Subject: Six-rotor drone for fluorescence surveys over water

Hello,

We coordinate a group of marine laboratories that study oil films and chlorophyll. We need a hexacopter monitoring drone with a gimballed sensor: a pulsed ultraviolet laser lights one spot of water from 50 m, and a spectrometer reads the fluorescence that comes back, in daylight. The laboratories will need 40 a year, and will assemble, align and repair them themselves.

The beam must swing from straight down to at least 80° up, and pan at least 150° either way, with no part of the aircraft in its path. If the sensor loses power or its link in any attitude, the aircraft must still land normally. The laser must stay dark on the ground and whenever its housing is open. We realign the optics often, so the housing has to open with the sensor still on the aircraft.

Ready to fly with the sensor, it should weigh no more than 13.5 kg and hover for 15 minutes. It must also carry 6 kg of payload, sensor and gimbal included. Our other instruments clamp to two 12 mm rails, 155 mm apart, so please provide those. It should stand a 2 g landing at full load, nose first, on one end of its landing gear.

We launch from small boats, so the circle swept by the rotors may be 1.85 m across at most. For transport it must fold without tools into a case 0.65 x 0.75 x 0.70 m inside. Our teams travel by air, so no battery may exceed 100 Wh. Everything will live in salt damp.

The spectrometer is ours: 90 x 64 x 33 mm, 230 g, 5 V, gated, with an SMA 905 fibre socket and, in the opposite face, three M3 mounting threads.

Regards,
Survey instruments group

# The design

## What the brief asks of the airframe

I budget 9.1 kg for the aircraft and 1.5 kg for the sensor, 10.6 kg in all, but the pieces add up to an estimated 12.7 kg. With 6 kg of payload it then takes off at 12.7 - 1.5 + 6 = 17.2 kg. The rotors lean 8° inward, so each must hold 17.2 x 9.81 / (6 cos 8°) = 28.4 N in a hover. I size the arms for 50 N each. A 2 g landing puts 17.2 x 9.81 x 2 / 2 = 169 N on each leg, and nose first all of it reaches one skid end.

## Choices that set the layout

| Question | Chosen | Alternative, and why it loses |
|---|---|---|
| Rotor size | 533 mm; 563 mm between axes leaves 30 mm between tips; 1.66 m overall | 610 mm with the same gap sweeps 1.89 m. 457 mm needs 17 % more ideal hover power. |
| Arm folding | Downward, into the height under the body | Sideways: the arm reaches 453 mm from its pin, but the pins are 160 mm apart, so the arms would have to stack. |
| Landing gear | Two legs that swing up 70° | Fixed: a skid 257 mm out and 302 mm below the sensor's centre stands in the beam at 40° of tilt. |
| Gimbal | One-sided arm | A fork's second side would cover the half of the housing that opens. |
| Gimbal drives | Direct | High-ratio gears resist being turned back, so a dead gimbal would not park itself. |
| Energy | Six packs of 22.2 V x 4.5 Ah = 99.9 Wh | One 600 Wh pack breaks the air-travel limit. |

The packs sit between the arms, two in series and three in parallel, on a 44.4 V bus.

## Rotors and arms

Each outrunner has a 15 mm stator stack and gives 0.9 N m continuously; its speed controller holds it to 1.2 N m at peak. I estimate 47 N of thrust at that peak, still to be tested. In proportion, 28.4 N takes 0.73 N m. Six motors with a 10 mm stack would save 0.5 kg, but give 0.6 N m each against the 0.71 still needed.

The arm is a 28 x 1 mm tube. At its socket's mouth, 358 mm from the motor, 50 N gives 17.9 N m over a 553 mm³ section modulus: 32 MPa. At the fold pin the moment is 50 x 0.417 = 20.9 N m. Two stop screws, 24 mm above the pin, take it with 870 N between them. The hinge block passes it to the two centre plates as a couple of 20.9 / 0.0465 = 450 N, through a pilot above and a dowel below. A quarter-turn knob stops the arm drooping, and a sprung ball holds the knob at both ends.

The nylon motor mounts can creep, so four disc springs of 450 N each keep the motor clamped.

## Legs that leave the view and still lock

A servo turns a 25 mm crank through 150° in about 4 s. Lifting a 0.30 kg leg takes at most 0.30 x 9.81 x 0.46 = 1.4 J, or 0.5 N m on average; the servo gives 3 N m. With the leg down, crank and link lie just past dead centre, so the leg stays locked with the servo off. The crank has its own journal and bush, which keep the landing load off the servo. Raised, the skids lie about 150 mm above the sensor's centre, and the aerial clips, which hang lowest, 77 mm: clear of a level beam.

## A gimbal that parks itself

Both drives give 0.3 N m rated and 0.45 N m peak, on two thin-section bearings each.

- **Pan** works against a spiral parking spring of 31 N mm/rad: 0.09 N m at 170°. I estimate 0.06 N m more for each g of side acceleration.
- **Tilt** holds a pod left slightly heavy at the lens, about 0.09 N m at level.

With the legs down the gimbal arm would meet a leg from about 75° of pan. The flight controller therefore sends both axes to zero and waits for less than 60° before it lowers them. Without power, the spring still gives 31 x 1.05 = 33 N mm at 60°, against an estimated 15 N mm of friction, and the pod's own weight turns the lens down. After 10 s without a report, the legs come down anyway.

## Optics in a ball

The spectrometer rides in the pod, so no fibre crosses a turning joint. It stands opposite the tilt drive as a counterweight, with a 240 g sliding brass weight behind it for trim. Laser and return light share one lens through a 45° dichroic plate. Light takes 2 x 50 / 3x10⁸ s = 333 ns from 50 m and back, so the spectrometer opens only around the echo, which shuts out most daylight. Four set screws aim the fibre.

The laser's supply runs in series through a key switch, a reed switch that needs the dome in place, and a transistor that the flight controller turns on only above a safe height.

## Pieces for forty aircraft a year

| Pieces | Material | Process and what it asks |
|---|---|---|
| Centre, rail and gimbal plates | phenolic laminate | Routed flat; light and non-conducting |
| Arm, rail and mast tubes | phenolic laminate | Sawn; arm pin holes drilled in one jig |
| Leg and skid tubes | carbon-epoxy, fibres mostly lengthwise, with a glass-fibre skin | Sawn; cut ends sealed with epoxy |
| Bays, mounts, covers, clips, pod shells | PA12 | Sintered without moulds; joints allow for scatter |
| Arm roots, brackets, forks, tees | aluminium 6061-T6 | Milled |
| Hinge blocks, propeller adapters, cranks | aluminium 7075-T6 | Milled; related seats in one clamping |
| Drive housings | aluminium 6061-T6 | Turned, then milled |
| Drive shafts | aluminium 7075-T6 | Turned; all seats in one clamping |
| Lids, bars, bench and tail plates | aluminium 6061-T6 | Laser-cut |
| Leg pins | stainless steel 420 | Turned, hardened, ground |
| Skid caps | EPDM rubber | Pressed in a simple two-part mould |
| Pod gasket | foam | Laser-cut |

Motor stators and magnet rings, servos, bearings, blades, batteries, flight electronics, laser and lenses are bought.

## Leads across moving joints

Arm leads run inside the tubes, with a wave of slack in the body that pays out 45 mm as the arm folds. Payload leads cross pan through an 18-way slip ring and tilt through the hollow shaft. Bushes cover the edges, and the boards must be varnished against salt, which isn't specified yet.

## Building and opening it

The power board, bays, retracts and arms with their motors go on the lower plate; then come the legs, the gimbal and the upper plate. The avionics tray closes a hatch over the power board's plugs. An arm comes off with the plates closed: once the neighbouring pack is out, its fold pin draws out through that bay. Four screws release the pod's dome away from the gimbal arm, so the fibre's aiming screws can be reached in place.

## Check against the brief

| Target | Verdict |
|---|---|
| 13.5 kg with sensor | Budget 10.6 kg, but the pieces add up to an estimated 12.7 kg; to be weighed |
| Hover 15 min | 600 Wh x 0.8 / 1300 W = 22 min at the budgeted 10.6 kg, but about 1700 W and 17 min at 12.7 kg; to be tested |
| 6 kg payload | Met by the sums: a hover at 17.2 kg takes 28.4 x 1.2 / 47 = 0.73 N m against 0.9 rated; the estimated thrust behind them is to be tested |
| 12 mm rails, 155 mm apart | Met |
| 2 g nose-first landing | Met by the sums for tubes and hinge block, to be tested at the full 17.2 kg. The fork's clamp isn't proven: its one M3 screw must hold the leg by friction against 169 x 0.264 x sin 20° = 15 N m of twist. Work this out; if it slips, pin or bond the leg. The skid tube sees 169 x 0.235 / 215 mm³ = 185 MPa and the leg, at its fork, about 113; phenolic tube would bear about 100, and carbon-epoxy bears about 500. The tubes have a glass-fibre skin: in salt damp, bare carbon would corrode the aluminium forks and tees that grip it. The hinge block's foot sees an estimated 239 MPa. That is the yield of 6061-T6, 240, so the block is of 7075-T6, which yields at about 480; this estimate above all needs the test |
| 1.85 m swept | Met, 1.66 m |
| Case 0.65 x 0.75 x 0.70 m, no tools | Met, about 0.55 x 0.66 x 0.59 m |
| 100 Wh a pack | Met, 99.9 Wh |
| Tilt 80°, pan ±150°, clear beam | Met with the legs up: 90° and ±170° |
| Landing with a dead sensor | To be tested; the spring's margin rests on estimated friction, and at 60° a side acceleration of 0.3 g uses up its 18 N mm. The lean in wind has to be worked out, and may ask for a stiffer spring |
| Laser dark when open or on the ground | To be tested; the supply is cut in series, but the reed's switching point and the height limit need proving |
| Opens on the aircraft | Met, but the dome's tapping screws bite in nylon, so their life under frequent opening is to be tested; if short, fit brass inserts |
| Reading from 50 m in daylight | To be tested; signal strength is unproven, and each pulse's return has to be calculated against daylight first |
| Your spectrometer | Met; it bolts to the tail plate |
| Salt damp | To be tested; the pod has seals, a breather and a weep hole, but the motors and gimbal drives aren't sealed and need stainless bearings, not the plain steel now specified |
| 40 a year | Met; only the skid cap needs a mould. Assembly and repair by the laboratories are still to be tried: pressing, bonding and soldering need tools that aren't drawn yet |

design.py (build123d, millimetres) builds the pieces and their assembly, and ends with product, the parts list, where each made piece names the folder of its shop programs. Its other words: bodies: what moves as one, the first standing still; joins: how the copies of a body hold; joints: a tree, each at 0 in the pose drawn; stops: copies that meet at the end of a range; loops: pins that close a linkage; followers: pushed along until they touch; springs: their two ends; cables: drawn only; order: each copy with the way it comes from, and how far; show: about six seconds of the product at work; yearly: how many are made in a year; spec: the ratings, loads, sizes and flows of such a product; drives: what moves each axis; tools: tool points with their payload; balances: it walks, flies, swims or balances. Part 1 of 5:

FILE: design.py
"""Folding hexacopter with retracting legs and a two-axis laser fluorescence pod. The nose is +x."""
from functools import cache
from math import acos, atan2, cos, degrees, hypot, pi, radians, sin, tan

from build123d import *


# ---------------------------------------------------------------- centre body
ARM_ANGLES = [-30 + 60 * k for k in range(6)]  # the first two carry the red mounts
SIDE_ARMS = (2, 5)  # these stand over the legs
PLAIN_ARMS = [k for k in range(6) if k not in SIDE_ARMS]
BAY_ANGLES = [60 * k for k in range(6)]
PLATE_T, PLATE_GAP, PLATE_APOTHEM, PLATE_TIP = 2.5, 44, 152, 169
BELLY_Z = 497
DECK_Z = BELLY_Z + PLATE_T
CEILING_Z = DECK_Z + PLATE_GAP
ROOF_Z = CEILING_Z + PLATE_T
PLATE_WINDOW = [(94, -22, 6), (140, -32, 6), (140, 40, 6), (94, 30, 6)]  # over and under each battery
BELLY_SLOT_Y, BELLY_HOLE_D, TRAY_SLOT_Y = 71, 44, 44  # cable ways
HATCH_R, TRAY_R, TRAY_T = 60, 66.5, 1.5  # radii to the corners; the avionics tray shuts a hatch over the power board's plugs
TRAY_Z = ROOF_Z + TRAY_T
TRAY_SCREW_R, TRAY_LUG_D = 67, 9
FAN_AT, FAN_W, FAN_H, FAN_HOLE_D, FAN_SCREWS = (0, -47), 25, 7, 23, [(10, 10), (-10, 10)]
COVER_VENTS, VENT_Y, VENT_Z, VENT_L, VENT_W = (60, 120, 180), 20, (8, 13, 18, 23), 20, 2.5
COVER_R, COVER_TOP_R, COVER_WALL_H, COVER_H, COVER_WALL = 76, 47, 28.5, 39, 1.6
COVER_SCREW_R, NICHE_BACK, NICHE_W, NICHE_H, NICHE_WALL, PRESS_NUT_HOLE = 61, 57, 13, 10, 1.5, 4.2
BATTERY_BACK, BATTERY_FACE, BATTERY_W, BATTERY_H, BATTERY_SHIFT = 85, 201, 88, 40, 4
BAY_BACK, BAY_MOUTH, BAY_WALL, BAY_PLAY, BAY_CORNER = 81, 168, 1.6, 0.3, 12
BAY_SCREWS = [(146, 48.5), (146, -48.5)]  # below, the first is a peg: a retract bracket may lie under it
BAY_PEG, LATCH_X, BARB = (88, 26), 158, 0.6
BAY_KEY_Z, BAY_KEY_W, BAY_KEY_H, BAY_KEY_L = 33, 3, 2.5, 25  # a rib at the mouth turns away a pack that is upside down
PIN_WAY_D, PIN_WINDOW, LATCH_WINDOW_H = 11, (149.5, 163.5), 14  # with the pack out, a fold pin draws out through the bay
CONTACT_W, CONTACT_H, CONTACT_BACK, BLADE_PITCH = 26, 28, 76, 14
BOARD_T = 1.6
POWER_R, POWER_LIFT, POWER_PACK_R, POWER_ARM_R, POWER_SIGNAL_R = 62, 8, 54, 55, 46
PACK_HOLE_D, PLUG_HOLE_D = 2.6, 1.8
POWER_HOLES = [(36, 0), (-36, 0), (0, 36), (0, -36)]
POWER_PORTS = {"flight": (16, -27), "regulator": (32, -13), "payload": (-27, -20), "left": (-13, 33), "right": (-13, -33)}
PAYLOAD_ANGLE, PAYLOAD_R, PAYLOAD_PLUG, PANEL_THREAD, PANEL_L, PANEL_NUT = 210, 88, (28, 16, 10), 12, 9, (14, 2.5)
FLIGHT_AT, FLIGHT_SIZE = (25, 0), (42, 64, 19.5)
RADIO_AT, RADIO_SIZE = (-28, 0), (48, 68, 21)
INERTIAL_AT, INERTIAL_SIZE = (19, 0), (18, 30, 14)  # on the flight controller
REGULATOR_SIZE = (51, 34, 13.5)

# ---------------------------------------------------------------- arm hinge and lock, from the fold pin
FOLD_R, FOLD_Z, DIHEDRAL = 160, 508, 8
FOLD_RANGE, SIDE_FOLD_RANGE = 90 + DIHEDRAL, 85.4
PIN_D, PIN_PLAY, PIN_END, CLIP_GROOVE_D, CLIP_T = 5, 0.03, 2.2, 4, 0.7  # groove for a DIN 6799 clip
BUSH_D, BUSH_L, BUSH_FLANGE_D, BUSH_FLANGE_T = 7, 5, 11, 1
FOLD_HEAD_D, FOLD_HEAD_L, FOLD_THREAD, DISC_SPRING = 10, 6.5, (27.5, 35), (5.2, 15, 0.9)  # the pin's head presses the bushes on the far cheek
BLOCK_W, BLOCK_BACK, BLOCK_FRONT, STOP_X, BRIDGE_T = 40, -21, 8.5, -12, 4
BLOCK_SCREWS = [(-13, 16), (-13, -16)]
BLOCK_WAY_Z, BLOCK_WAY_D, BLOCK_PILOT_X, BLOCK_PILOT_D = 16, 14, -5, 22
BLOCK_DOWEL_X, BLOCK_DOWEL_D, BLOCK_DOWEL_L, BLOCK_DOWEL_IN = -16.5, 4, 8, 5.7  # carries the arm's shear into the lower plate
BLOCK_CHEEK_Y, BLOCK_POST_X, BLOCK_WAIST_Z = 15.5, -9, (7, 22)  # only the four screw posts have the full width
STOP_SCREWS, STOP_SCREW_L, STOP_SET = [(8.5, 24), (-8.5, 24)], 8, 0.3  # set until the lock's key just turns
BRIDGE_Z = CEILING_Z - FOLD_Z - BRIDGE_T
LUG_W, LUG_R, LUG_TOP, END_PLAY = 22, 7, 29.5, 0.1
LUG_POCKET, LUG_POCKET_DEPTH, LUG_EYE_AT, LUG_EYE_D = [(-6, 8, 3.2), (13, 8, 3.2), (13, 27, 3.2), (-4, 27, 3.2)], 3, (10, 2.5), 7
TUBE_N, ARM_D, TUBE_WALL, BOND = 18, 28, 1, 0.1  # the tube's axis lies TUBE_N over the pin
SOCKET_D, SOCKET_FROM, SOCKET_TO, SOCKET_DEPTH, ROOT_WAY_D = 32, 16, 59, 40, 12
CROSS_PIN_D, CROSS_PIN_L, ROOT_PIN_S = 3, 32, 45
KEY_D, KEY_W, KEY_L, LOCK_D, LOCK_FLAT, LOCK_L, LOCK_GRIP = 8, 3.8, 6.5, 6, 2.3, 13, 6
KEY_SLOT, KEY_PLAY, LOCK_RANGE = 5, 0.04, 90
LOCK_STOP_R, LOCK_STOP_L, LOCK_BALL_R, LOCK_BALL_ANGLE, LOCK_SEAT_D = 7, 10, 9, 135, 3.5
BALL_D, BALL_SEAT_D, BALL_WAY_D, BALL_WIRE = 5, 4.1, 5.2, 0.7  # the detents of arm locks and retract cranks
KNOB_R, KNOB_TAIL, KNOB_TAIL_R, KNOB_H, KNOB_LIFT, KNOB_SEAT = 11.5, 24, 4.5, 15.5, 0.6, 8.4
KNOB_RIBS, KNOB_RIB_D, KNOB_RIB_Z = 4, 1.6, (3.5, 12.5)  # on each flank

# ---------------------------------------------------------------- motor mount, from the motor's axis
MOTOR_S = 417
DISH_D, DISH_TOP, DISH_BOTTOM, DISH_WALL, DISH_DECK = 72, 9, -13, 2.2, 3.5
DISH_SEAM_Z, DISH_PANEL, SEAM = -9.5, (10, 11), (0.8, 0.5)  # a seam's width and depth
DISH_RIB_ANGLES, DISH_RIB_D, NECK_SEAM_X, NECK_W, NECK_DROP = (35, 70, 105), 1.6, -40, 26, 11.5
BULB_D, BULB_FROM, BULB_DEPTH, MOUNT_PIN_X, NECK_WAY_D = 35, -77, 26, -64, 13
LID_D, LID_T, LID_SCREW_R, LAMP_D = 69, 1, 31, 14
ESC_D, ESC_H, BULLET_R, BULLET_TURN, BULLET_D, BULLET_L = 52, 7, 19, 105, 4.5, 10
BACKING_D, BACKING_T, MOTOR_SPRING = 41, 1.5, (3.2, 8, 0.5)  # a disc spring under each of the motor's screws, drawn flat as it is tightened
TUBE_FROM = SOCKET_TO - SOCKET_DEPTH
ARM_L = MOTOR_S + BULB_FROM + BULB_DEPTH - TUBE_FROM
ARM_PINS = (ROOT_PIN_S - TUBE_FROM, MOTOR_S + MOUNT_PIN_X - TUBE_FROM)

# ---------------------------------------------------------------- motor and propeller, from the motor's foot
MOTOR_D, BASE_D, BASE_T, BASE_PILOT_D, BASE_PILOT_H, MOTOR_PCD = 66.5, 60, 5, 22, 1.5, 32
STEM_D, STEM_TOP, STATOR_D, STATOR_Z, STATOR_H = 20, 28, 60, 10, 15
B688, B6803, B6802 = (8, 16, 5, 10.6), (17, 26, 5, 19.9), (15, 24, 5, 17.9)  # bore, outside, width, inner ring
RING_Z, RING_ID, BELL_Z, BELL_TOP, BELL_SPIGOT, SPOKE_T = 7, 64, 29, 34.5, 2.5, 3
SPOKES, SPOKE_W, BELL_VENT, BASE_VENT, PHASE_R = 6, 5, (15, 28), (20.5, 28.5), 24.5
SHAFT_HEAD_D, SHAFT_HEAD_H, SPACER_D, SPACER_BORE = 12, 2, 10.4, 8.1
PHASE_ANGLES, SLEEVE_D, SLEEVE_BORE = (0, 120, 240), 7, 4.8
ADAPTER_T, ADAPTER_R, ADAPTER_END_R, ADAPTER_SCREW_Y, ADAPTER_SEAT = 5.5, 11, 6.5, 10.5, 2.5
POST_Y, POST_D, BLADE_STACK, WAVE_GAP, TOP_BAR_T = 22, 6, 6, 0.7, 2.5
PROP_D, PROP_PITCH, BLADE_ROOT_D, SHIM_T, BLADE_RANGE = 533, 178, 16, 0.5, (-5.5, 234)
BLADE_CHORDS = [(26, 12, 4, 0), (56, 24, 4.4, 0), (86, 43, 4.4, 1.4), (116, 51, 4, 2.6), (146, 50, 3.5, 2.7), (176, 45, 3, 2.4), (206, 39, 2.5, 2.1), (236, 31, 2, 1.7),
                (PROP_D / 2, 16, 1.4, 0.8)]  # radius, chord, thickness, camber

# ---------------------------------------------------------------- legs, from the leg's pivot
LEG_Y, LEG_Z, SPLAY, LEG_RANGE, LEG_OFFSET = 97, 478, 20, 70, -8
LEG_D, SKID_D, SKID_L, CAP_D, CAP_L, CAP_END, CAP_GROOVES = 25, 18, 542, 29, 26, 6, (10, 15.5)
LEG_L = (LEG_Z - CAP_D / 2 + LEG_OFFSET * sin(radians(SPLAY))) / cos(radians(SPLAY))
BRACKET_IN, CHEEK_T, BRACKET_T, BRACKET_TOP = 28, 3.5, 5.5, BELLY_Z - LEG_Z
BRACKET_OUT, BRACKET_END, BRACKET_NOTCH, BRACKET_SCREW_Y = BRACKET_IN + CHEEK_T, 55, 17, 23
CHEEK = [(-8, BRACKET_TOP), (-8, -8, 7), (10, -8, 10), (52, -34, 6), (69, -10, 8), (69, BRACKET_TOP)]
CHEEK_WINDOW = [(10, 3, 3), (50, 3, 3), (50, 12, 3), (10, 12, 3)]  # ends short of the crank's bush, so that the cheek over it carries a landing
FORK_SOCKET_D, FORK_FROM, FORK_TO, FORK_DEPTH, HORN = 30, 55, 88, 30, BRACKET_TOP - BRACKET_T
RIB_Y, RIB_W, FORK_W, SPRING_BOSS_D = 21, 10, 16, 7
CLAMP_W, CLAMP_Y, CLAMP_SCREW, SLIT, SLIT_AT, SLIT_SAW_D = 12, -31, (-27, -82), 1.5, (-36.5, -85), 50
LINK_EYE, SPRING_EYE = (-20, -36), (-8, -13)  # on the fork
CRANK_AT, CRANK_L, CRANK_W, CRANK_T, CRANK_GAP, CRANK_BOSS = (57, -10), 25, 12, 5, 1, 1
CRANK_DISC_R, CRANK_BALL_R, CRANK_BALL_LEAD, CRANK_STOP_AT, CRANK_SEAT = 17, 14, 0.2, 21, 0.5  # the ball is a little ahead of its seat, and presses the crank on its stop
CRANK_D, CRANK_JOURNAL, CRANK_BUSH_D, CRANK_BUSH_L, CRANK_FLANGE_D, DRIVE_DEPTH = 12, 10.5, 14, 10, 20, 4
BEARER, BEARER_T = [(17, 2, 4), (17, -8, 4), (39, -21, 5), (69, -21, 10), (69, 2, 4)], 8  # thickens the cheek round the crank's bush
LINK_L, LINK_W, LINK_T, JOURNAL_D, JOURNAL_L, JOURNAL_THREAD, EYE_BOSS_D = 45.8, 11, 3, 6, 3.5, (5, 6), 10
LINK_OUT = BRACKET_IN - CRANK_GAP - CRANK_T - CRANK_BOSS
LINK_IN = LINK_OUT - JOURNAL_L
SERVO_SCREWS, SERVO_BOX, SERVO_MOTOR, DRIVE_OVAL = [(22, -3), (64, -3)], 19, 8, (8, 5)
SERVO_X, SERVO_PORT = BRACKET_OUT + BEARER_T, (6, -8, 8)
POST_GROOVE, POST_NECK_D, POST_HEAD_D, POST_THREAD, POST_TOP, SPRING_D, SPRING_WIRE = 8.5, 3.5, 7, (-CHEEK_T, -1), 12, 8.5, 1.1
TEE_L, TEE_D, TEE_SOCKET_D, TEE_H, TEE_FLOOR, TEE_BLEND, TEE_CHAMFER = 57, 23, 28, 40, 11, 2, 1
TEE_SOCKET = [(0, 0), (10, 0), (TEE_SOCKET_D / 2, 8), (TEE_SOCKET_D / 2, TEE_H), (0, TEE_H)]  # half section
TEE_BAR, TEE_WEB, TEE_SCREWS, TEE_BORE = 20, 8, [(22, 16), (-22, 16)], SKID_D + 0.05  # the screws stand in a bar along the outboard side
TEE_FLUTES, TEE_FLUTE_DEPTH = (21, 26, 31), 0.4
RING_AT, RING_D, RING_H, CLIP_AT, CLIP_H, CLIP_REACH = 214, 30, 7, 439, 18, 76
EAR_Y, EAR_W, EAR_HEAD, AERIAL_D, AERIAL_L, COAX_Y, CLIP_SEAM = 19, 9.5, 3, 7, 46, -14, 65
LEG_TUBE_L = LEG_L - TEE_FLOOR - (FORK_TO - FORK_DEPTH)

# ---------------------------------------------------------------- mast, from the upper plate
MAST_Y, MAST_HEADING, MAST_H, MAST_D, MAST_WALL = 119, 160, 206, 5, 1
MAST_PIN_Z, MAST_PIN_D, STUB_D, STUB_TOP, TONGUE_T = 15, 2.5, 10, 19, 4
FOOT_D, FOOT_THREAD, FOOT_TOP, FOOT_DEPTH, FOOT_SCREW_Z = 8, (22, 42), 51, 15, 46.5
FOOT_NECK_D, FOOT_HOLE_D = 6.6, 2.1
COLLAR_D, COLLAR_Z, COLLAR_L, COLLAR_TURNS = 12, 12, 20, 10
ANTENNA_D, ANTENNA_H, SEAT_L, SEAT_DEPTH = 59, 14, 13, 10
MAST_L = MAST_H - ANTENNA_H - SEAT_L + SEAT_DEPTH - (FOOT_TOP - FOOT_DEPTH)

# ---------------------------------------------------------------- rails and dampers
RAIL_Y, RAIL_Z, RAIL_D, RAIL_END = 77.5, 479, 12, 135  # 12 mm payload rails, 155 mm apart
HANGER_T, HANGER_D, RAIL_CLAMP_X, RAIL_CLAMP_L, RAIL_CLAMP_DROP, RAIL_SCREW_IN = 5, 16, 54, 12, 8, 11
HANGER_R, HANGER_SCREWS, INSERT_D, INSERT_L = 147, [(133, 9), (133, -9)], 4, 4  # along an arm's line and across it
DAMPER_H, DAMPER_NECK_D, DAMPER_R, DAMPER_ANGLES = 15, 8, 52, [60 * k for k in range(6)]
RAIL_PLATE_Z = RAIL_Z - RAIL_CLAMP_DROP - PLATE_T
GIMBAL_PLATE_Z = RAIL_PLATE_Z + PLATE_T + DAMPER_H

# ---------------------------------------------------------------- gimbal drives, from the housing's output face
DRIVE_D, DRIVE_H, HOUSING_H, FLANGE_T, FLANGE_GAP, SHAFT_BORE = 62, 38, 28, 5, 1, 9
COIL_D, COIL_Z, COIL_H, MAGNET_D, ROTOR_BORE, ROTOR_Z = 50, 11, 10, 28, 16, 10
CAP_FLOOR, CAP_ROOM_D, CAP_SPIGOT, LEAD_HOLE_X, LEAD_HOLE_D, NUT_THREAD, NUT_H = 32, 49, 2.5, -18, 7, 14, 5
CAP_SCREWS = [(x, y) for x in (26.5, -26.5) for y in (9, -9)]
FLANGE_SCREWS = [(x, y) for x in (25, -25) for y in (9, -9)]
STOP_R, STOP_PIN_D, STOP_SWEEP, PAN_RANGE, TILT_RANGE = 20, 2.5, 171, 170, (-30, 90)
TILT_WAIST_D, TILT_WAIST_H, TILT_OVERRUN, STOP_DEPTH = 53, 15, 1, 3
PAN_STOP_R, PAN_STOP_L, PAN_STOP_DEPTH, PARK_ROOM, PARK_DEPTH = 27, 10, 5.5, (16.5, 29.5), 3  # the parking spring lies in a ring pocket, and hooks on the stop pin
PARK_STRIP, PARK_TURNS, PARK_Z, PARK_TANG_R, PARK_TANG_W = (3, 0.7), 4, -0.5, 15.5, 2.5
SLIP_D, SLIP_L, SLIP_TOP, SPINDLE_D, SPINDLE_L, SPINDLE_FLAT = 12.5, 25, 24, 5, 6, 2  # a capsule slip ring in the pan shaft
STAY_D, STAY_BORE, STAY_MOUTH_D, STAY_HUB_D, STAY_W, STAY_T, STAY_SCREWS = 8.2, 5.6, 9.4, 12, 8, 2, [(0, 16), (0, -16)]
STAY_TOP = DRIVE_H + PLATE_T + STAY_T
ENCODER_R, ENCODER_T, ENCODER_HOLES = (12, 23.5), 1, [(3.5, 19), (3.5, -19)]
ENCODER_PADS, ENCODER_MAGNET, NUT_FLANGE = (19, 0), (18, 22, 2.5), 2.5
OUTPUT = FLANGE_GAP + FLANGE_T
YOKE_Z = GIMBAL_PLATE_Z - DRIVE_H - OUTPUT

# ---------------------------------------------------------------- gimbal arm, from the pan flange
POD_DROP, POD_R, POD_FLAT, POD_CHIN, POD_TILT = 125, 110, 102, 104.5, 3  # the ball is centred on the pan axis
YOKE_W, YOKE_T, YOKE_TAIL, HUB_D, HUB_H, HUB_BAR, HUB_SEAM_D = 28, 12, -63, 76, 14, 9, 46
HUB_X, HUB_STEP = POD_FLAT + 1, -86
LEAD_X, LEAD_WAY_D, LEAD_WAY_L = 110, 8.6, 6
YOKE = [(YOKE_TAIL, -YOKE_T), (YOKE_TAIL, 0), (33, 0), (33, 21, 4), (46, 21, 8), (106, -30, 40), (116, -54, 40), (116, HUB_STEP), (HUB_X + HUB_BAR, HUB_STEP),
        (HUB_X + HUB_BAR, -157), (HUB_X, -157), (HUB_X, -79, 20), (92, -58, 50), (76, -36, 50), (46, -YOKE_T, 20)]
CHANNEL = [(29, -9, 2.7), (29, -3, 2.7), (36, -3, 3), (36, 18, 3), (45, 18, 5), (103.5, -32, 37), (113, -55, 37), (113, -83, 3), (106, -83, 3),
           (106, -77, 10), (94.5, -56.5, 50), (78, -33.5, 50), (47, -9, 20)]
CHANNEL_DEPTH, STRIP_T, STRIP_LAP, STRIP_SCREWS, GROOVE_W, GROOVE_DEPTH = 23, 1.5, 1.5, [(50, 2), (92, -35)], 10, 9
STRIP_CROWN, STRIP_SEAMS, GROOVE_ROOM = 1.5, [(57, -2, 50), (84, -25, 50), (106, -57, 8)], (38, 22)  # a seam lies at x, z and an angle
HUB_SCREWS, BOX_X, BOX_SIZE, BOX_SCREW_Y, BOX_POST = (9.5, -9.5), -48, (30, 48, 22), 9.5, 10

# ---------------------------------------------------------------- pod, from the ball's centre
SHELL_WALL, SEAM_X, SEAM_GAP, RIM_W, RIM_T = 1.6, 61, 0.8, 8, 3
GASKET_T, GASKET_GAP, GASKET_GROOVE, SPIGOT_D, SPIGOT_L, WIPER = 3, 2, (1.5, 7), 6, 2, (DRIVE_D, 70, 2)
SPIGOT_SLIDE, DOME_HOLE_D = 0.6, 3.6  # the dome's screw holes are ISO 273 coarse
KEY_AT, LAMP_AT, SKIN_SEAT, SKIN_BACK = (30, -8), (30, -35), 107, 104.5  # x, and degrees round the tilt axis from port
BREATHER_AT, BREATHER_D, BREATHER_T, BREATHER_BACK, GRILLE_PITCH, GRILLE_D = (43, -178), 34, 0.3, 106.5, 7, 1.6
WEEP_X, WEEP_D, BEACON_D, BEACON_L, SWITCH_L = -25, 2, 6, 10, 20
SHELL_SCREWS = [(96 * cos(radians(a)), 96 * sin(radians(a))) for a in (45, 135, 225, 315)]
BENCH_T, BENCH_WAY_D = 3, 15
BENCH_HALF = [(50, 74, 6), (83, 27, 7), (66, -1, 8), (44, -19, 6), (23, -31, 8), (23, -60, 8), (38, -81, 4)]
BENCH_X = POD_FLAT + 1 - DRIVE_H - OUTPUT - BENCH_T
BAND_SCREWS = [(80 * cos(radians(a)), 80 * sin(radians(a))) for a in (20, 160, 250, 290)]
CAP_POSTS, BLOCK_FEET = [(63, 8), (-63, 8)], [(y, z) for y in (14, -14) for z in (-36, -56)]
SPECTROMETER, SPECTROMETER_Z, SPECTROMETER_FEET, FIBRE_PORT = (33, 90, 64), -6, [(39, 2), (-39, 2), (0, 52)], (-38, 14)
PILLARS, PILLAR_L, PILLAR_FLATS = [(51, 18), (-51, 18), (40, -12), (-40, -12)], 140, 6  # the spectrometer stands opposite the tilt drive, to balance it
TAIL_X, TAIL_T, TAIL_HALF = BENCH_X - PILLAR_L, 3, [(6, 59, 8), (58, 19, 5), (43, -17, 4)]
WEIGHT, WEIGHT_AT, WEIGHT_SCREWS, WEIGHT_SLIDE, WEIGHT_HANG = (48, 70, 9), (-10, 8), (-17, 17), 4, 4
REED_AT, REED_SIZE, REED_MAGNET, REED_MAGNET_X = (27, 18), (6, 14, 4), (6, 3), -94
REED_MAGNET_AT = (REED_AT[0], REED_AT[1] - 5)  # its pole faces one blade, so that its flux runs along the reed
CARD, CARD_AT, CARD_HOLE, CARD_LIFT = 42, (27, 50), 17.5, 5  # the pod's two boards
CARD_PORTS = {"top": (0, 16), "bottom": (0, -16), "left": (-16, 0), "right": (16, 0)}
BEAM_Z, OPTIC_W, OPTIC_H, OPTIC_END, PLUG_D, PLUG_L, PORT_THREAD = -40, 42, 52, -27, 36, 8, 12
TUBE_THREAD, TUBE_PITCH, STUB_L, RELIEF = 36, 1.5, 8, 2.4
LENS_D, APERTURE, RETAINER_THREAD, RETAINER_L = 30, 26, 32, 4
WINDOW_AT, WINDOW_T, LENS_AT, LENS_EDGE, CELL_LIFT = 4.5, 3, 9.1, 4, 1  # depths in a lens cell
BARREL_TIP, BARREL_D, BARREL_COLLAR_D, BARREL_SEAL = 137, 38, 40, 101
BARREL_SHOULDER = BARREL_TIP + BEAM_Z - OPTIC_H / 2
SMA_D, SMA_PITCH, SMA_L, SMA_BORE, FERRULE_SHORT = 6.35, 25.4 / 36, 9, 3.2, 0.2  # SMA 905 socket, 1/4-36
FOCAL, LENS_SAG = 35, 5.5  # of the fibre's lens
FIBRE_TUBE_L = LENS_AT + LENS_EDGE + LENS_SAG + FOCAL - FERRULE_SHORT  # puts the fibre's end at the focus
FIBRE_STEPS = (36, 50)  # the bore narrows here, outside the cone of light
SLIDE_D, SLIDE_H, SLIDE_PLAY, SLIDE_NECK_D, SLIDE_SCREW_L, TUBE_HEAD_D = 16, 6, 1.2, 15, 6, 30  # the fibre's socket shifts across the focus
SLIDE_ANGLES, FIBRE_BEND = (45, 135, 225, 315), 30
MIRROR, MIRROR_LEDGE, COLLIMATOR_L, POD_INERTIAL_X = (35, 32, 1), (5.5, 12), 16, 36
DUMP_L, DIODE_D, DIODE_L, DIODE_FLANGE = 12, 4.7, 5, (5.4, 1)  # the start diode has a TO-18 can

LEAD_IN = 0.5
TIGHT, GLUE_GAP = 0.02, 0.02  # a dowel's interference, and the play of a bearing that is bonded in
PITCH = {2: 0.4, 2.5: 0.45, 3: 0.5, 4: 0.7, 5: 0.8, 8: 1.25}
CLEAR = {2: 2.4, 2.2: 2.5, 2.5: 2.9, 2.9: 3.3, 3: 3.4, 4: 4.5}
PILOT = {2.2: 1.8, 2.9: 2.3}
UP = (Align.CENTER, Align.CENTER, Align.MIN)
DOWN = (Align.CENTER, Align.CENTER, Align.MAX)
CUT = Mode.SUBTRACT


# ================================================================ features
def turn(point, angle):
    """A point of a plane, turned about the origin."""
    c, s = cos(radians(angle)), sin(radians(angle))
    return (point[0] * c - point[1] * s, point[0] * s + point[1] * c, *point[2:])


def side_view(y):
    """The plane at y whose sketch axes are x and z; it extrudes toward -y."""
    return Plane.XZ.offset(-y)


def sketch(corners, plane=Plane.XY):
    """A closed outline; a third number rounds that corner."""
    with BuildSketch(plane) as s:
        area = sum(a[0] * b[1] - a[1] * b[0] for a, b in zip(corners, corners[1:] + corners[:1]))
        Polygon(*[c[:2] for c in (corners if area > 0 else corners[::-1])], align=None)
        for c in corners:
            if len(c) > 2:
                fillet(s.vertices().sort_by_distance((c[0], c[1], 0))[0], c[2])
    return s.sketch


def lathe(*corners, mode=Mode.ADD):
    """A half section (radius, z) revolved about z."""
    revolve(sketch(list(corners), Plane.XZ), Axis.Z, mode=mode)


def boss(d, start, end, mode=Mode.ADD):
    way = Vector(end) - Vector(start)
    with Locations(Plane(Vector(start), z_dir=way)):
        Cylinder(d / 2, way.length, align=UP, mode=mode)


def bore(d, start, end):
    boss(d, start, end, CUT)


def tapped(d, mouth, way, depth):
    """A blind thread, with the tap drill three pitches deeper."""
    mouth, way = Vector(mouth), Vector(way)
    bore(d, mouth, mouth + way * depth)
    bore(round(d - PITCH[d], 2), mouth, mouth + way * (depth + 3 * PITCH[d]))


def lead_in(d, mouth, way):
    """The chamfer at the mouth of a bore."""
    with Locations(Plane(Vector(mouth), z_dir=Vector(way))):
        Cone(d / 2 + LEAD_IN, d / 2 - LEAD_IN, 2 * LEAD_IN, align=UP, mode=CUT)


def block(x, y, z, mode=Mode.ADD):
    """A box between three pairs of limits."""
    with Locations((min(x), min(y), min(z))):
        Box(abs(x[1] - x[0]), abs(y[1] - y[0]), abs(z[1] - z[0]), align=Align.MIN, mode=mode)


def both(half):
    return (-half, half)


def vents(radii, plane):
    """Windows between spokes, with the corners that a 5 mm cutter leaves."""
    with BuildSketch(plane) as s:
        Circle(radii[1])
        Circle(radii[0], mode=CUT)
        with PolarLocations(0, SPOKES // 2, start_angle=30, angular_range=180):
            Rectangle(3 * radii[1], SPOKE_W, mode=CUT)
        fillet(s.vertices(), 2.7)
    return s.sketch


def tube(d, wall, length):
    with BuildPart() as p:
        with BuildSketch():
            Circle(d / 2)
            Circle(d / 2 - wall, mode=CUT)
        extrude(amount=length)
    return p.part


def crank_angle(lift, branch):
    """Where the retract crank points with the leg raised by lift; branch -1 is the locked side of dead centre."""
    eye = turn(LINK_EYE, SPLAY + lift)
    dy, dz = eye[0] - CRANK_AT[0], eye[1] - CRANK_AT[1]
    span = hypot(dy, dz)
    return degrees(atan2(dz, dy) + branch * acos((CRANK_L**2 + span**2 - LINK_L**2) / (2 * CRANK_L * span)))


def on_crank(along, across):
    y, z = turn((along, across), CRANK_DOWN)
    return (CRANK_AT[0] + y, CRANK_AT[1] + z)


def over_rim(r):
    """How far a detent ball's centre stands from a rim that it touches r off its axis."""
    return (BALL_D**2 / 4 - r**2) ** 0.5


def arc_slot(r, start, end, width, plane=Plane.XY):
    with BuildSketch(plane) as s:
        with BuildLine():
            arc = CenterArc((0, 0), r, start, end - start)
        SlotArc(arc, width)
    return s.sketch


def mirrored(half):
    """An outline from the corners of its +x half."""
    return half + [(-c[0], *c[1:]) for c in half[::-1]]


def hexagon(r, corner):
    return sketch([turn((r, 0, corner), a) for a in ARM_ANGLES])


def radial(x, angle):
    """The plane through the ball's centre whose z meets the skin at x, so many degrees round the tilt axis."""
    return Plane((0, 0, 0), z_dir=(x, *turn(((POD_R**2 - x**2) ** 0.5, 0), angle)))


def on_ray(place, r):
    return radial(*place).from_local_coords((0, 0, r))


CRANK_DOWN = crank_angle(0, -1)
CRANK_RANGE = crank_angle(LEG_RANGE, 1) - CRANK_DOWN
KNEE, STOP_PIN, CRANK_BALL = on_crank(CRANK_L, 0), on_crank(CRANK_STOP_AT, -(CRANK_W + CROSS_PIN_D) / 2), on_crank(CRANK_BALL_R, -CRANK_BALL_LEAD)
LOCK_BALL_Z, CRANK_BALL_Z, BALL_CROWN = over_rim(LOCK_SEAT_D / 2), over_rim(BALL_SEAT_D / 2 - CRANK_BALL_LEAD), over_rim(BALL_D / 2 - BALL_WIRE)
BALL_SPRING_L = CRANK_GAP + CHEEK_T + BEARER_T - CRANK_BALL_Z - BALL_CROWN
LOCK_BALLS = [turn((LOCK_BALL_R, 0), LOCK_BALL_ANGLE + a) for a in (0, LOCK_RANGE)]  # locked, free
LINK_END, SPRING_END = turn(LINK_EYE, SPLAY), turn(SPRING_EYE, SPLAY)
SPRING_L = hypot(SERVO_SCREWS[1][0] - SPRING_END[0], SERVO_SCREWS[1][1] - SPRING_END[1]) - POST_NECK_D
PLATE_SCREWS = [turn((FOLD_R + x, y), a) for a in ARM_ANGLES for x, y in BLOCK_SCREWS]
PLATE_BAY_SCREWS = [turn((x, y + BATTERY_SHIFT), a) for a in BAY_ANGLES for x, y in BAY_SCREWS]
PLATE_HANGER_SCREWS = [turn(at, ARM_ANGLES[k]) for k in PLAIN_ARMS for at in HANGER_SCREWS]
FAN_HOLES = [(FAN_AT[0] + x, FAN_AT[1] + y) for x, y in FAN_SCREWS]
WEIGHT_HOLES = [(WEIGHT_AT[0] + y, WEIGHT_AT[1]) for y in WEIGHT_SCREWS]
COVER_SCREWS = [turn((COVER_SCREW_R, 0), a) for a in BAY_ANGLES]
TRAY_SCREWS = [turn((TRAY_SCREW_R, 0), ARM_ANGLES[k]) for k in PLAIN_ARMS]
DAMPERS = [turn((DAMPER_R, 0), a) for a in DAMPER_ANGLES]
RAIL_SCREWS = [(x, y) for y in both(RAIL_Y - RAIL_SCREW_IN) for x in both(RAIL_CLAMP_X)]
MOTOR_SCREWS = [turn((MOTOR_PCD / 2, 0), a) for a in (45, 135, 225, 315)]
PHASES = [turn((PHASE_R, 0), a) for a in PHASE_ANGLES]
LID_SCREWS = [turn((LID_SCREW_R, 0), a) for a in (0, 120, 240)]
CARD_HOLES = [(x, y) for x in both(CARD_HOLE) for y in both(CARD_HOLE)]
CARD_POSTS = [(side * CARD_AT[0] + y, CARD_AT[1] + z) for side in (1, -1) for y, z in CARD_HOLES]


# ================================================================ centre body
def centre_outline(notched):
    """The six-sided plate with its lightening windows; the lower one is notched for the folding arms."""
    flank = (PLATE_APOTHEM - PLATE_TIP * cos(radians(30))) / sin(radians(30)) + 12
    root = turn((PLATE_APOTHEM, 56), -30)
    notch, half = FOLD_R - LUG_R, LUG_W / 2 + 1
    tip = [(PLATE_TIP, -half), (notch, -half, 1.6), (notch, half, 1.6), (PLATE_TIP, half)] if notched else []
    station = [(*root, 8), (PLATE_TIP, -flank, 3), *tip, (PLATE_TIP, flank, 3), (root[0], -root[1], 8)]
    with BuildSketch() as s:
        add(sketch([turn(c, a) for a in ARM_ANGLES for c in station]))
        with PolarLocations(0, len(BAY_ANGLES)):
            add(sketch(PLATE_WINDOW), mode=CUT)
        with Locations(*PLATE_SCREWS):
            Circle(CLEAR[4] / 2, mode=CUT)
        with Locations(*PLATE_BAY_SCREWS):
            Circle(CLEAR[3] / 2, mode=CUT)
    return s.sketch


def make_lower_plate():
    with BuildPart() as p:
        with BuildSketch():
            add(centre_outline(notched=True))
            with Locations(*POWER_HOLES, *PLATE_HANGER_SCREWS, *[turn((BAY_PEG[0], BAY_PEG[1] + BATTERY_SHIFT), a) for a in BAY_ANGLES]):
                Circle(CLEAR[3] / 2, mode=CUT)
            with Locations(*[(0, y) for y in both(LEG_Y + BRACKET_SCREW_Y)]):
                Circle(CLEAR[4] / 2, mode=CUT)
            with Locations(*[(0, y) for y in both(BELLY_SLOT_Y)]):
                SlotOverall(30, 12, mode=CUT)
            with Locations(*[turn((FOLD_R + BLOCK_DOWEL_X, 0), a) for a in ARM_ANGLES]):
                Circle(BLOCK_DOWEL_D / 2 + 0.01, mode=CUT)
            with Locations(turn((PAYLOAD_R, 0), PAYLOAD_ANGLE)):
                Circle(PANEL_THREAD / 2 + 0.1, mode=CUT)
            Circle(BELLY_HOLE_D / 2, mode=CUT)
        extrude(amount=PLATE_T)
    return p.part


def make_upper_plate():
    with BuildPart() as p:
        with BuildSketch():
            add(centre_outline(notched=False))
            with Locations(*[turn((FOLD_R + BLOCK_PILOT_X, 0), a) for a in ARM_ANGLES]):
                Circle((BLOCK_PILOT_D + 0.1) / 2, mode=CUT)
            with Locations(*COVER_SCREWS, *TRAY_SCREWS):
                Circle(PRESS_NUT_HOLE / 2, mode=CUT)
            with Locations((0, MAST_Y)):
                Circle(CLEAR[4] / 2, mode=CUT)
            add(hexagon(HATCH_R, 6), mode=CUT)
        extrude(amount=PLATE_T)
    return p.part


def make_avionics_tray():
    """Spreads the heat of the units that it carries. Four screws of its own clamp it on the upper plate; the cover stands clear of it."""
    with BuildPart() as p:
        with BuildSketch():
            add(hexagon(TRAY_R, 4))
            with Locations(*TRAY_SCREWS):
                Circle(TRAY_LUG_D / 2)
                Circle(CLEAR[3] / 2, mode=CUT)
            with PolarLocations(NICHE_BACK - NICHE_WALL - 0.5, len(COVER_SCREWS)):
                RectangleRounded(10, NICHE_W + 2 * NICHE_WALL + 2, 1, align=(Align.MIN, Align.CENTER), mode=CUT)
            with Locations((0, TRAY_SLOT_Y)):
                SlotOverall(30, 12, mode=CUT)
            with Locations(FAN_AT):
                Circle(FAN_HOLE_D / 2, mode=CUT)
            with Locations(*FAN_HOLES):
                Circle(2.5 / 2, mode=CUT)
        extrude(amount=TRAY_T)
    return p.part


def make_top_cover():
    def hat(inset):
        with BuildPart() as body:
            for z, r in ((-inset, COVER_R), (COVER_WALL_H - inset / 2, COVER_R), (COVER_H - inset, COVER_TOP_R)):
                with BuildSketch(Plane.XY.offset(z)):
                    RegularPolygon(r - inset / cos(radians(30)), 6, rotation=30)
            loft(ruled=True)
        return body.part

    face = COVER_R * cos(radians(30))
    with BuildPart() as p:
        add(hat(0))
        add(hat(COVER_WALL), mode=CUT)
        with PolarLocations(0, len(COVER_SCREWS)):  # a niche in each face takes a screw
            block((NICHE_BACK - NICHE_WALL, face), both(NICHE_W / 2 + NICHE_WALL), (0, NICHE_H + NICHE_WALL))
            block((NICHE_BACK, face + 1), both(NICHE_W / 2), (2, NICHE_H), CUT)
        for x, y in COVER_SCREWS:  # the key goes down a sleeve
            boss(6, (x, y, NICHE_H), (x, y, COVER_WALL_H + 0.5))
            bore(CLEAR[3], (x, y, 0), (x, y, COVER_H))
        block(both(2), (COVER_R - 6, COVER_R), (0, 4), CUT)  # way for the antenna's lead
        for a in COVER_VENTS:  # the fan's inlets
            with BuildSketch(Plane((*turn((face, 0), a), 0), x_dir=(*turn((0, 1), a), 0), z_dir=(*turn((1, 0), a), 0))):
                with Locations(*[(y, z) for y in both(VENT_Y) for z in VENT_Z]):
                    SlotOverall(VENT_L, VENT_W)
            extrude(amount=-COVER_WALL - 0.5, mode=CUT)
    return p.part


def pack_outline(back, front, half, corner):
    """A battery or its bay from above; the back corners are cut off to let the arms' leads by."""
    return [(back, corner - half), (back + corner, -half), (front, -half), (front, half), (back + corner, half), (back, half - corner)]


def make_battery_bay():
    inner, floor = BATTERY_W / 2 + BAY_PLAY, (PLATE_GAP - BATTERY_H) / 2 - BAY_PLAY
    sill, pin_z = (PLATE_GAP - LATCH_WINDOW_H) / 2, FOLD_Z - DECK_Z
    on_pin = lambda y: Vector(turn((FOLD_R, y, pin_z), ARM_ANGLES[1])) - (0, BATTERY_SHIFT, 0)
    with BuildPart() as p:
        extrude(sketch(pack_outline(BAY_BACK, BAY_MOUTH, inner + BAY_WALL, BAY_CORNER)), PLATE_GAP)
        for x, y in BAY_SCREWS:
            boss(7.5, (x, y, 0), (x, y, PLATE_GAP))
            bore(PILOT[2.9], (x, y, PLATE_GAP - 14 if (x, y) == BAY_SCREWS[0] else 0), (x, y, PLATE_GAP))
        extrude(sketch(pack_outline(BAY_BACK + 2, BAY_MOUTH + 1, inner, BAY_CORNER - 1), Plane.XY.offset(floor)), PLATE_GAP - 2 * floor, mode=CUT)
        chamfer(p.faces().sort_by(Axis.X)[-1].inner_wires()[0].edges(), LEAD_IN)
        extrude(sketch([(x, y - BATTERY_SHIFT, r) for x, y, r in PLATE_WINDOW]), PLATE_GAP, mode=CUT)
        block((LATCH_X - 5, LATCH_X + 0.1), both(BATTERY_W), (sill, sill + LATCH_WINDOW_H), CUT)  # latch windows
        block(PIN_WINDOW, (inner, BATTERY_W), (pin_z - PIN_WAY_D / 2, sill), CUT)  # way out for the next arm's fold pin
        bore(PIN_WAY_D, on_pin(0), on_pin(-BLOCK_W))
        block((BAY_BACK, BAY_BACK + 2), both(CONTACT_W / 2 + 0.1), (0, CONTACT_H + 0.1), CUT)  # the contact slides in from below
        block((BAY_BACK + 2, PLATE_WINDOW[0][0] + 1), both(CONTACT_W / 2 + 2.3), (0, floor), CUT)
        for at in (BAY_PEG, BAY_SCREWS[0]):
            boss(3, (*at, -2), (*at, 0))
        block((BAY_MOUTH - BAY_KEY_L, BAY_MOUTH - LEAD_IN), (inner - BAY_KEY_H, inner), (BAY_KEY_Z, BAY_KEY_Z + BAY_KEY_W))
        extrude(sketch([(100, 9, 6), (138, 9, 6), (138, PLATE_GAP - 9, 6), (100, PLATE_GAP - 9, 6)], Plane.XZ), BATTERY_W, both=True, mode=CUT)  # lets air at the pack
    return p.part


def make_power_board():
    with BuildPart() as p:
        with BuildSketch():
            Circle(POWER_R)
            with Locations(*[turn((POWER_PACK_R, BATTERY_SHIFT + y), a) for a in BAY_ANGLES for y in both(BLADE_PITCH / 2)]):
                Circle(PACK_HOLE_D / 2, mode=CUT)
            with Locations(*[turn((POWER_ARM_R, y), a) for a in ARM_ANGLES for y in both(2.5)]):  # XT30 sockets
                Circle(PLUG_HOLE_D / 2, mode=CUT)
            with Locations(*POWER_HOLES):
                Circle(3.2 / 2, mode=CUT)
        extrude(amount=BOARD_T)
    return p.part


# ================================================================ arm hinge and lock
def make_hinge_block():
    foot, top, wall = DECK_Z - FOLD_Z, CEILING_Z - FOLD_Z, STOP_X - STOP_SET
    gap, (low, high) = LUG_W / 2 + BUSH_FLANGE_T + END_PLAY / 2, BLOCK_WAIST_Z
    with BuildPart() as p:
        extrude(sketch([(BLOCK_BACK, foot), (BLOCK_FRONT, foot, 8), (BLOCK_FRONT, 9, 3), (-6, 9, 6), (-6, 27, 6), (BLOCK_FRONT, 27, 2),
                        (BLOCK_FRONT, top), (BLOCK_BACK, top)], Plane.XZ), BLOCK_W / 2, both=True)
        fork = [(-gap, foot - 1), (gap, foot - 1), (gap, BRIDGE_Z, 2.7), (-gap, BRIDGE_Z, 2.7)]
        extrude(sketch(fork, Plane.YZ.offset(wall)), BLOCK_FRONT - wall, mode=CUT)
        flank = [(BLOCK_BACK, low), (BLOCK_POST_X, low, 2), (BLOCK_POST_X, foot), (BLOCK_FRONT, foot), (BLOCK_FRONT, top), (BLOCK_POST_X, top), (BLOCK_POST_X, high, 2), (BLOCK_BACK, high)]
        for side in (1, -1):
            extrude(sketch(flank, side_view(side * BLOCK_W / 2)), side * (BLOCK_W / 2 - BLOCK_CHEEK_Y), mode=CUT)
        boss(BLOCK_PILOT_D, (BLOCK_PILOT_X, 0, top), (BLOCK_PILOT_X, 0, top + PLATE_T))  # locates the upper plate, and carries the lock's stop and detent
        bore(STOP_PIN_D - TIGHT, (0, LOCK_STOP_R, BRIDGE_Z), (0, LOCK_STOP_R, top + PLATE_T))
        for x, y in LOCK_BALLS:
            bore(LOCK_SEAT_D, (x, y, top + PLATE_T - 1.5), (x, y, top + PLATE_T))
        bore(BLOCK_DOWEL_D - TIGHT, (BLOCK_DOWEL_X, 0, foot), (BLOCK_DOWEL_X, 0, foot + BLOCK_DOWEL_IN + 1))
        bore(BLOCK_WAY_D, (BLOCK_BACK, 0, BLOCK_WAY_Z), (wall, 0, BLOCK_WAY_Z))
        for y, z in STOP_SCREWS:  # these stop the arm under thrust
            bore(4, (BLOCK_BACK, y, z), (wall, y, z))
        bore(PIN_D, (0, -BLOCK_W / 2, 0), (0, BLOCK_W / 2, 0))
        bore(FOLD_HEAD_D, (0, -BLOCK_W / 2, 0), (0, -gap, 0))
        lead_in(FOLD_HEAD_D, (0, -BLOCK_CHEEK_Y, 0), (0, 1, 0))
        lead_in(PIN_D, (0, BLOCK_CHEEK_Y, 0), (0, -1, 0))
        bore(LOCK_D, (0, 0, BRIDGE_Z), (0, 0, top + PLATE_T))
        for x, y in BLOCK_SCREWS:
            tapped(4, (x, y, top), (0, 0, -1), 9)
            tapped(4, (x, y, foot), (0, 0, 1), 11)
    return p.part

def make_arm_root():
    """x runs along the arm, from the fold pin."""
    level = lambda x, z: turn((x, z), -DIHEDRAL)
    crown = TUBE_N + SOCKET_D / 2
    with BuildPart() as p:
        extrude(sketch([(11, -LUG_R), (SOCKET_FROM, -4), (SOCKET_FROM, crown), (SOCKET_FROM - 1, crown), (*level(BLOCK_FRONT, LUG_TOP), 4.2), level(-7, LUG_TOP),
                        level(STOP_X, 27.5), level(STOP_X, 20), (-LUG_R, -LUG_R, LUG_R - 0.5)], Plane.XZ), LUG_W / 2, both=True)
        boss(SOCKET_D, (SOCKET_FROM, 0, TUBE_N), (SOCKET_TO, 0, TUBE_N))
        bore(ARM_D + BOND, (TUBE_FROM, 0, TUBE_N), (SOCKET_TO, 0, TUBE_N))
        bore(ROOT_WAY_D, (STOP_X, 0, TUBE_N), (TUBE_FROM, 0, TUBE_N))
        bore(BUSH_D, (0, -LUG_W / 2, 0), (0, LUG_W / 2, 0))
        lead_in(ARM_D + BOND, (SOCKET_TO, 0, TUBE_N), (-1, 0, 0))
        for side in (1, -1):
            lead_in(BUSH_D, (0, side * LUG_W / 2, 0), (0, -side, 0))
            extrude(sketch(LUG_POCKET, side_view(side * LUG_W / 2)), side * LUG_POCKET_DEPTH, mode=CUT)
        bore(LUG_EYE_D, (LUG_EYE_AT[0], -LUG_W / 2, LUG_EYE_AT[1]), (LUG_EYE_AT[0], LUG_W / 2, LUG_EYE_AT[1]))
        bore(CROSS_PIN_D, (ROOT_PIN_S, -SOCKET_D, TUBE_N), (ROOT_PIN_S, SOCKET_D, TUBE_N))
        (s0, n0), (s1, n1) = level(0, LUG_TOP + 1), level(0, TUBE_N + 2)
        bore(KEY_D, (s0, 0, n0), (s1, 0, n1))  # keyhole of the lock
        block((STOP_X, 3.5), both(KEY_SLOT / 2), (TUBE_N, LUG_TOP + 3), CUT)
    return p.part


def pin_end(grip):
    """The half section of a pin beyond its grip, with a groove for a DIN 6799 clip of size 4."""
    r, near, far, end = (PIN_D - PIN_PLAY) / 2, grip + 0.1, grip + 0.15 + CLIP_T, grip + PIN_END
    return [(r, near), (CLIP_GROOVE_D / 2, near), (CLIP_GROOVE_D / 2, far), (r, far), (r, end - 0.4), (r - 0.4, end), (0, end)]


def make_fold_pin():
    """Its nut and disc spring press the bushes' flanges with 700 N: 1.4 N m of friction, which slows an arm that is let go, but does not stop it short of hanging."""
    r, head, (start, end) = (PIN_D - PIN_PLAY) / 2, (FOLD_HEAD_D - PIN_PLAY) / 2, FOLD_THREAD
    with BuildPart() as p:
        lathe((0, -FOLD_HEAD_L), (head - 0.3, -FOLD_HEAD_L), (head, 0.3 - FOLD_HEAD_L), (head, -0.3), (head - 0.3, 0), (r, 0), (r, start - 1.5), (1.95, start - 1.5), (1.95, start),
              (PIN_D / 2, start), (PIN_D / 2, end - 0.4), (PIN_D / 2 - 0.4, end), (0, end))
        for side in (1, -1):  # for an 8 mm spanner
            block(both(FOLD_HEAD_D), (side * 4, side * FOLD_HEAD_D), (-FOLD_HEAD_L, 2.5 - FOLD_HEAD_L), CUT)
    return p.part


def make_leg_pin():
    with BuildPart() as p:
        lathe(*pin_end(BRACKET_OUT), *[(r, -z) for r, z in pin_end(BRACKET_OUT)[::-1]])
    return p.part


def make_lock_shaft():
    r, key = (LOCK_D - KEY_PLAY) / 2, (KEY_D - KEY_PLAY) / 2
    with BuildPart() as p:
        lathe((0, -KEY_L), (key - 0.3, -KEY_L), (key, 0.3 - KEY_L), (key, 0), (r, 0), (r, LOCK_L - 0.3), (r - 0.3, LOCK_L), (0, LOCK_L))
        for side in (1, -1):  # a quarter turn lines these flats up with the root's slot
            block((side * KEY_W / 2, side * KEY_D), both(KEY_D), (-KEY_L, -1), CUT)
        block((LOCK_FLAT, KEY_D), both(KEY_D), (LOCK_L - LOCK_GRIP, LOCK_L), CUT)
        tapped(3, (0, 0, LOCK_L), (0, 0, -1), 6.5)
    return p.part


def pear(head_r, tail_r, reach):
    """Two circles, at the origin and at x = reach, and their tangents."""
    lean = degrees(acos((head_r - tail_r) / reach))
    head, tail = turn((head_r, 0), lean), turn((tail_r, 0), lean)
    with BuildSketch() as s:
        Circle(head_r)
        with Locations((reach, 0)):
            Circle(tail_r)
        add(sketch([(head[0], -head[1]), (reach + tail[0], -tail[1]), (reach + tail[0], tail[1]), head]))
    return s.sketch


def make_lock_knob():
    socket, lean = LOCK_L - BRIDGE_T - PLATE_T - KNOB_LIFT, degrees(acos((KNOB_R - KNOB_TAIL_R) / KNOB_TAIL))
    with BuildPart() as p:
        with BuildSketch():
            add(pear(KNOB_R, KNOB_TAIL_R, KNOB_TAIL), rotation=180)
        extrude(amount=KNOB_H)
        fillet(p.faces().sort_by(Axis.Z)[-1].edges(), 2)
        for share in ((k + 0.5) / KNOB_RIBS for k in range(KNOB_RIBS)):  # grip ribs
            x, y = turn((KNOB_R + share * (KNOB_TAIL_R - KNOB_R) - 0.2, 0), lean)
            for side in (1, -1):
                boss(KNOB_RIB_D, *[(-x - share * KNOB_TAIL, side * y, z) for z in KNOB_RIB_Z])
        with BuildSketch():
            Circle((LOCK_D + 0.15) / 2)
            with Locations((LOCK_FLAT + 0.1 + LOCK_D / 2, 0)):
                Rectangle(LOCK_D, LOCK_D + 1, mode=CUT)
        extrude(amount=socket, mode=CUT)
        spare = degrees(0.19 / LOCK_STOP_R)  # the groove's ends stop the knob, locked and free
        extrude(arc_slot(LOCK_STOP_R, 90 - LOCK_RANGE + spare, 90 - spare, STOP_PIN_D + 0.4), LOCK_STOP_L - BRIDGE_T - PLATE_T, mode=CUT)
        bore(BALL_WAY_D, (*LOCK_BALLS[0], 0), (*LOCK_BALLS[0], LOCK_BALL_Z + BALL_CROWN + BALL_SPRING_L - KNOB_LIFT))
        bore(CLEAR[3], (0, 0, 0), (0, 0, KNOB_H))
        bore(6.5, (0, 0, KNOB_SEAT), (0, 0, KNOB_H))
        block((-KNOB_R - 3, -2 * KNOB_TAIL), both(KNOB_R), (0, 2.4), CUT)  # clears the screw heads
        for x in (-12, -17.5, -23):  # cored from above
            bore(3.6, (x, 0, KNOB_H - 6), (x, 0, KNOB_H))
    return p.part


def make_detent_spring():
    return tube(BALL_D, BALL_WIRE, BALL_SPRING_L)


# ================================================================ arm and motor mount
def make_arm_tube():
    with BuildPart() as p:
        add(tube(ARM_D, TUBE_WALL, ARM_L))
        for z in ARM_PINS:  # the two cross pins set the motor upright
            bore(CROSS_PIN_D, (0, -ARM_D, z), (0, ARM_D, z))
    return p.part


def make_motor_mount():
    def neck(inset, x):
        return sketch(mirrored([(NECK_W / 2 - inset, inset - NECK_DROP, 5 - inset), (NECK_W / 2 - inset, DISH_TOP - 0.5 - inset, 5 - inset)]), Plane.YZ.offset(x))

    r, bulb, ceiling = DISH_D / 2, BULB_D / 2, DISH_TOP - DISH_DECK
    with BuildPart() as p:
        seam = [(r, DISH_SEAM_Z), (r - SEAM[1], DISH_SEAM_Z), (r - SEAM[1], DISH_SEAM_Z + SEAM[0]), (r, DISH_SEAM_Z + SEAM[0])]
        lathe((0, DISH_BOTTOM), (r, DISH_BOTTOM), *seam, (r, DISH_TOP, 1.5), (0, DISH_TOP))
        with BuildSketch(Plane.YZ.offset(r - 1)):  # a flat panel at the tip
            RectangleRounded(*DISH_PANEL, 1.5)
        extrude(amount=1.5)
        for x, y in (turn((r - 0.3, 0), side * a) for a in DISH_RIB_ANGLES for side in (1, -1)):
            boss(DISH_RIB_D, *[(x, y, z) for z in both(DISH_PANEL[1] / 2)])
        revolve(sketch([(BULB_FROM, 0), (BULB_FROM, bulb, 1.5), (-55, bulb, 14), (-41, NECK_DROP), (-41, 0)]), Axis.X)
        extrude(neck(0, -47), 17)
        with BuildPart(mode=CUT):  # a seam round the neck
            block((NECK_SEAM_X, NECK_SEAM_X + SEAM[0]), both(BULB_D), both(BULB_D))
            extrude(neck(SEAM[1], NECK_SEAM_X), SEAM[0], mode=CUT)
        with BuildPart(mode=CUT):  # and one along each side of the bulb
            block((BULB_FROM, -47), both(BULB_D), both(SEAM[0] / 2))
            revolve(sketch([(BULB_FROM, 0), (BULB_FROM, bulb - SEAM[1]), (-55, bulb - SEAM[1], 14), (-41, NECK_DROP - SEAM[1]), (-41, 0)]), Axis.X, mode=CUT)
        bore(DISH_D - 2 * DISH_WALL, (0, 0, DISH_BOTTOM), (0, 0, ceiling))
        bore(LID_D + 0.4, (0, 0, DISH_BOTTOM), (0, 0, DISH_BOTTOM + LID_T))
        for x, y in LID_SCREWS:
            boss(6.4, (x, y, DISH_BOTTOM + LID_T), (x, y, ceiling))
            bore(PILOT[2.2], (x, y, DISH_BOTTOM), (x, y, DISH_BOTTOM + 10))
        bore(ARM_D + 2 * BOND, (BULB_FROM, 0, 0), (BULB_FROM + BULB_DEPTH, 0, 0))
        lead_in(ARM_D + 2 * BOND, (BULB_FROM, 0, 0), (1, 0, 0))
        lead_in(BASE_PILOT_D + 0.2, (0, 0, DISH_TOP), (0, 0, -1))
        bore(NECK_WAY_D, (BULB_FROM, 0, -1.5), (-30, 0, -1.5))
        bore(CROSS_PIN_D, (MOUNT_PIN_X, -BULB_D, 0), (MOUNT_PIN_X, BULB_D, 0))
        bore(BASE_PILOT_D + 0.2, (0, 0, ceiling), (0, 0, DISH_TOP))
        for x, y in MOTOR_SCREWS:
            bore(CLEAR[3], (x, y, ceiling), (x, y, DISH_TOP))
        with BuildSketch(Plane.XY.offset(ceiling)):  # air passes from the lid's slots up through the motor
            with PolarLocations(PHASE_R, len(PHASE_ANGLES), start_angle=60):
                SlotOverall(18, 7, rotation=90)
        extrude(amount=DISH_DECK, mode=CUT)
        for x, y in PHASES:  # sleeves guard the phase leads through the motor's base
            boss(SLEEVE_D, (x, y, DISH_TOP), (x, y, DISH_TOP + BASE_T + 0.5))
            bore(SLEEVE_BORE, (x, y, ceiling), (x, y, DISH_TOP + BASE_T + 0.5))
    return p.part


def make_backing_ring():
    """Four disc springs press the nylon deck between it and the motor with 1800 N, which it spreads to 2 MPa; they follow the deck as it creeps."""
    with BuildPart() as p:
        with BuildSketch():
            Circle(BACKING_D / 2)
            Circle(BASE_PILOT_D / 2, mode=CUT)
            with Locations(*MOTOR_SCREWS):
                Circle(CLEAR[3] / 2, mode=CUT)
        extrude(amount=BACKING_T)
    return p.part


def make_mount_lid():  # also the speed controller's heat sink
    with BuildPart() as p:
        with BuildSketch():
            Circle(LID_D / 2)
            Circle((LAMP_D + 0.4) / 2, mode=CUT)
            with Locations(*LID_SCREWS):
                Circle(CLEAR[2.2] / 2, mode=CUT)
            with PolarLocations(29, 3, start_angle=60):
                SlotOverall(14, 3, rotation=90, mode=CUT)
        extrude(amount=LID_T)
    return p.part


# ================================================================ motor and propeller adapter
def make_motor_base():
    seat, pilot, stem = (B688[1] + GLUE_GAP) / 2, BASE_PILOT_D / 2, (STEM_D - 0.04) / 2
    with BuildPart() as p:
        lathe((seat + 0.3, -BASE_PILOT_H), (pilot - 0.3, -BASE_PILOT_H), (pilot, 0.3 - BASE_PILOT_H), (pilot, 0), (BASE_D / 2, 0), (MOTOR_D / 2 - 0.5, BASE_T - 1),
              (MOTOR_D / 2 - 0.5, BASE_T), (stem + 1.5, BASE_T), (stem + 1.5, STATOR_Z), (stem, STATOR_Z), (stem, STEM_TOP - 0.5), (stem - 0.5, STEM_TOP),
              (seat + 0.3, STEM_TOP), (seat, STEM_TOP - 0.3), (seat, STEM_TOP - B688[2]), (seat - 1, STEM_TOP - B688[2]), (seat - 1, B688[2]), (seat, B688[2]),
              (seat, 0.3 - BASE_PILOT_H))
        extrude(vents(BASE_VENT, Plane.XY), BASE_T, mode=CUT)
        for x, y in MOTOR_SCREWS:
            bore(3, (x, y, 0), (x, y, BASE_T))
    return p.part
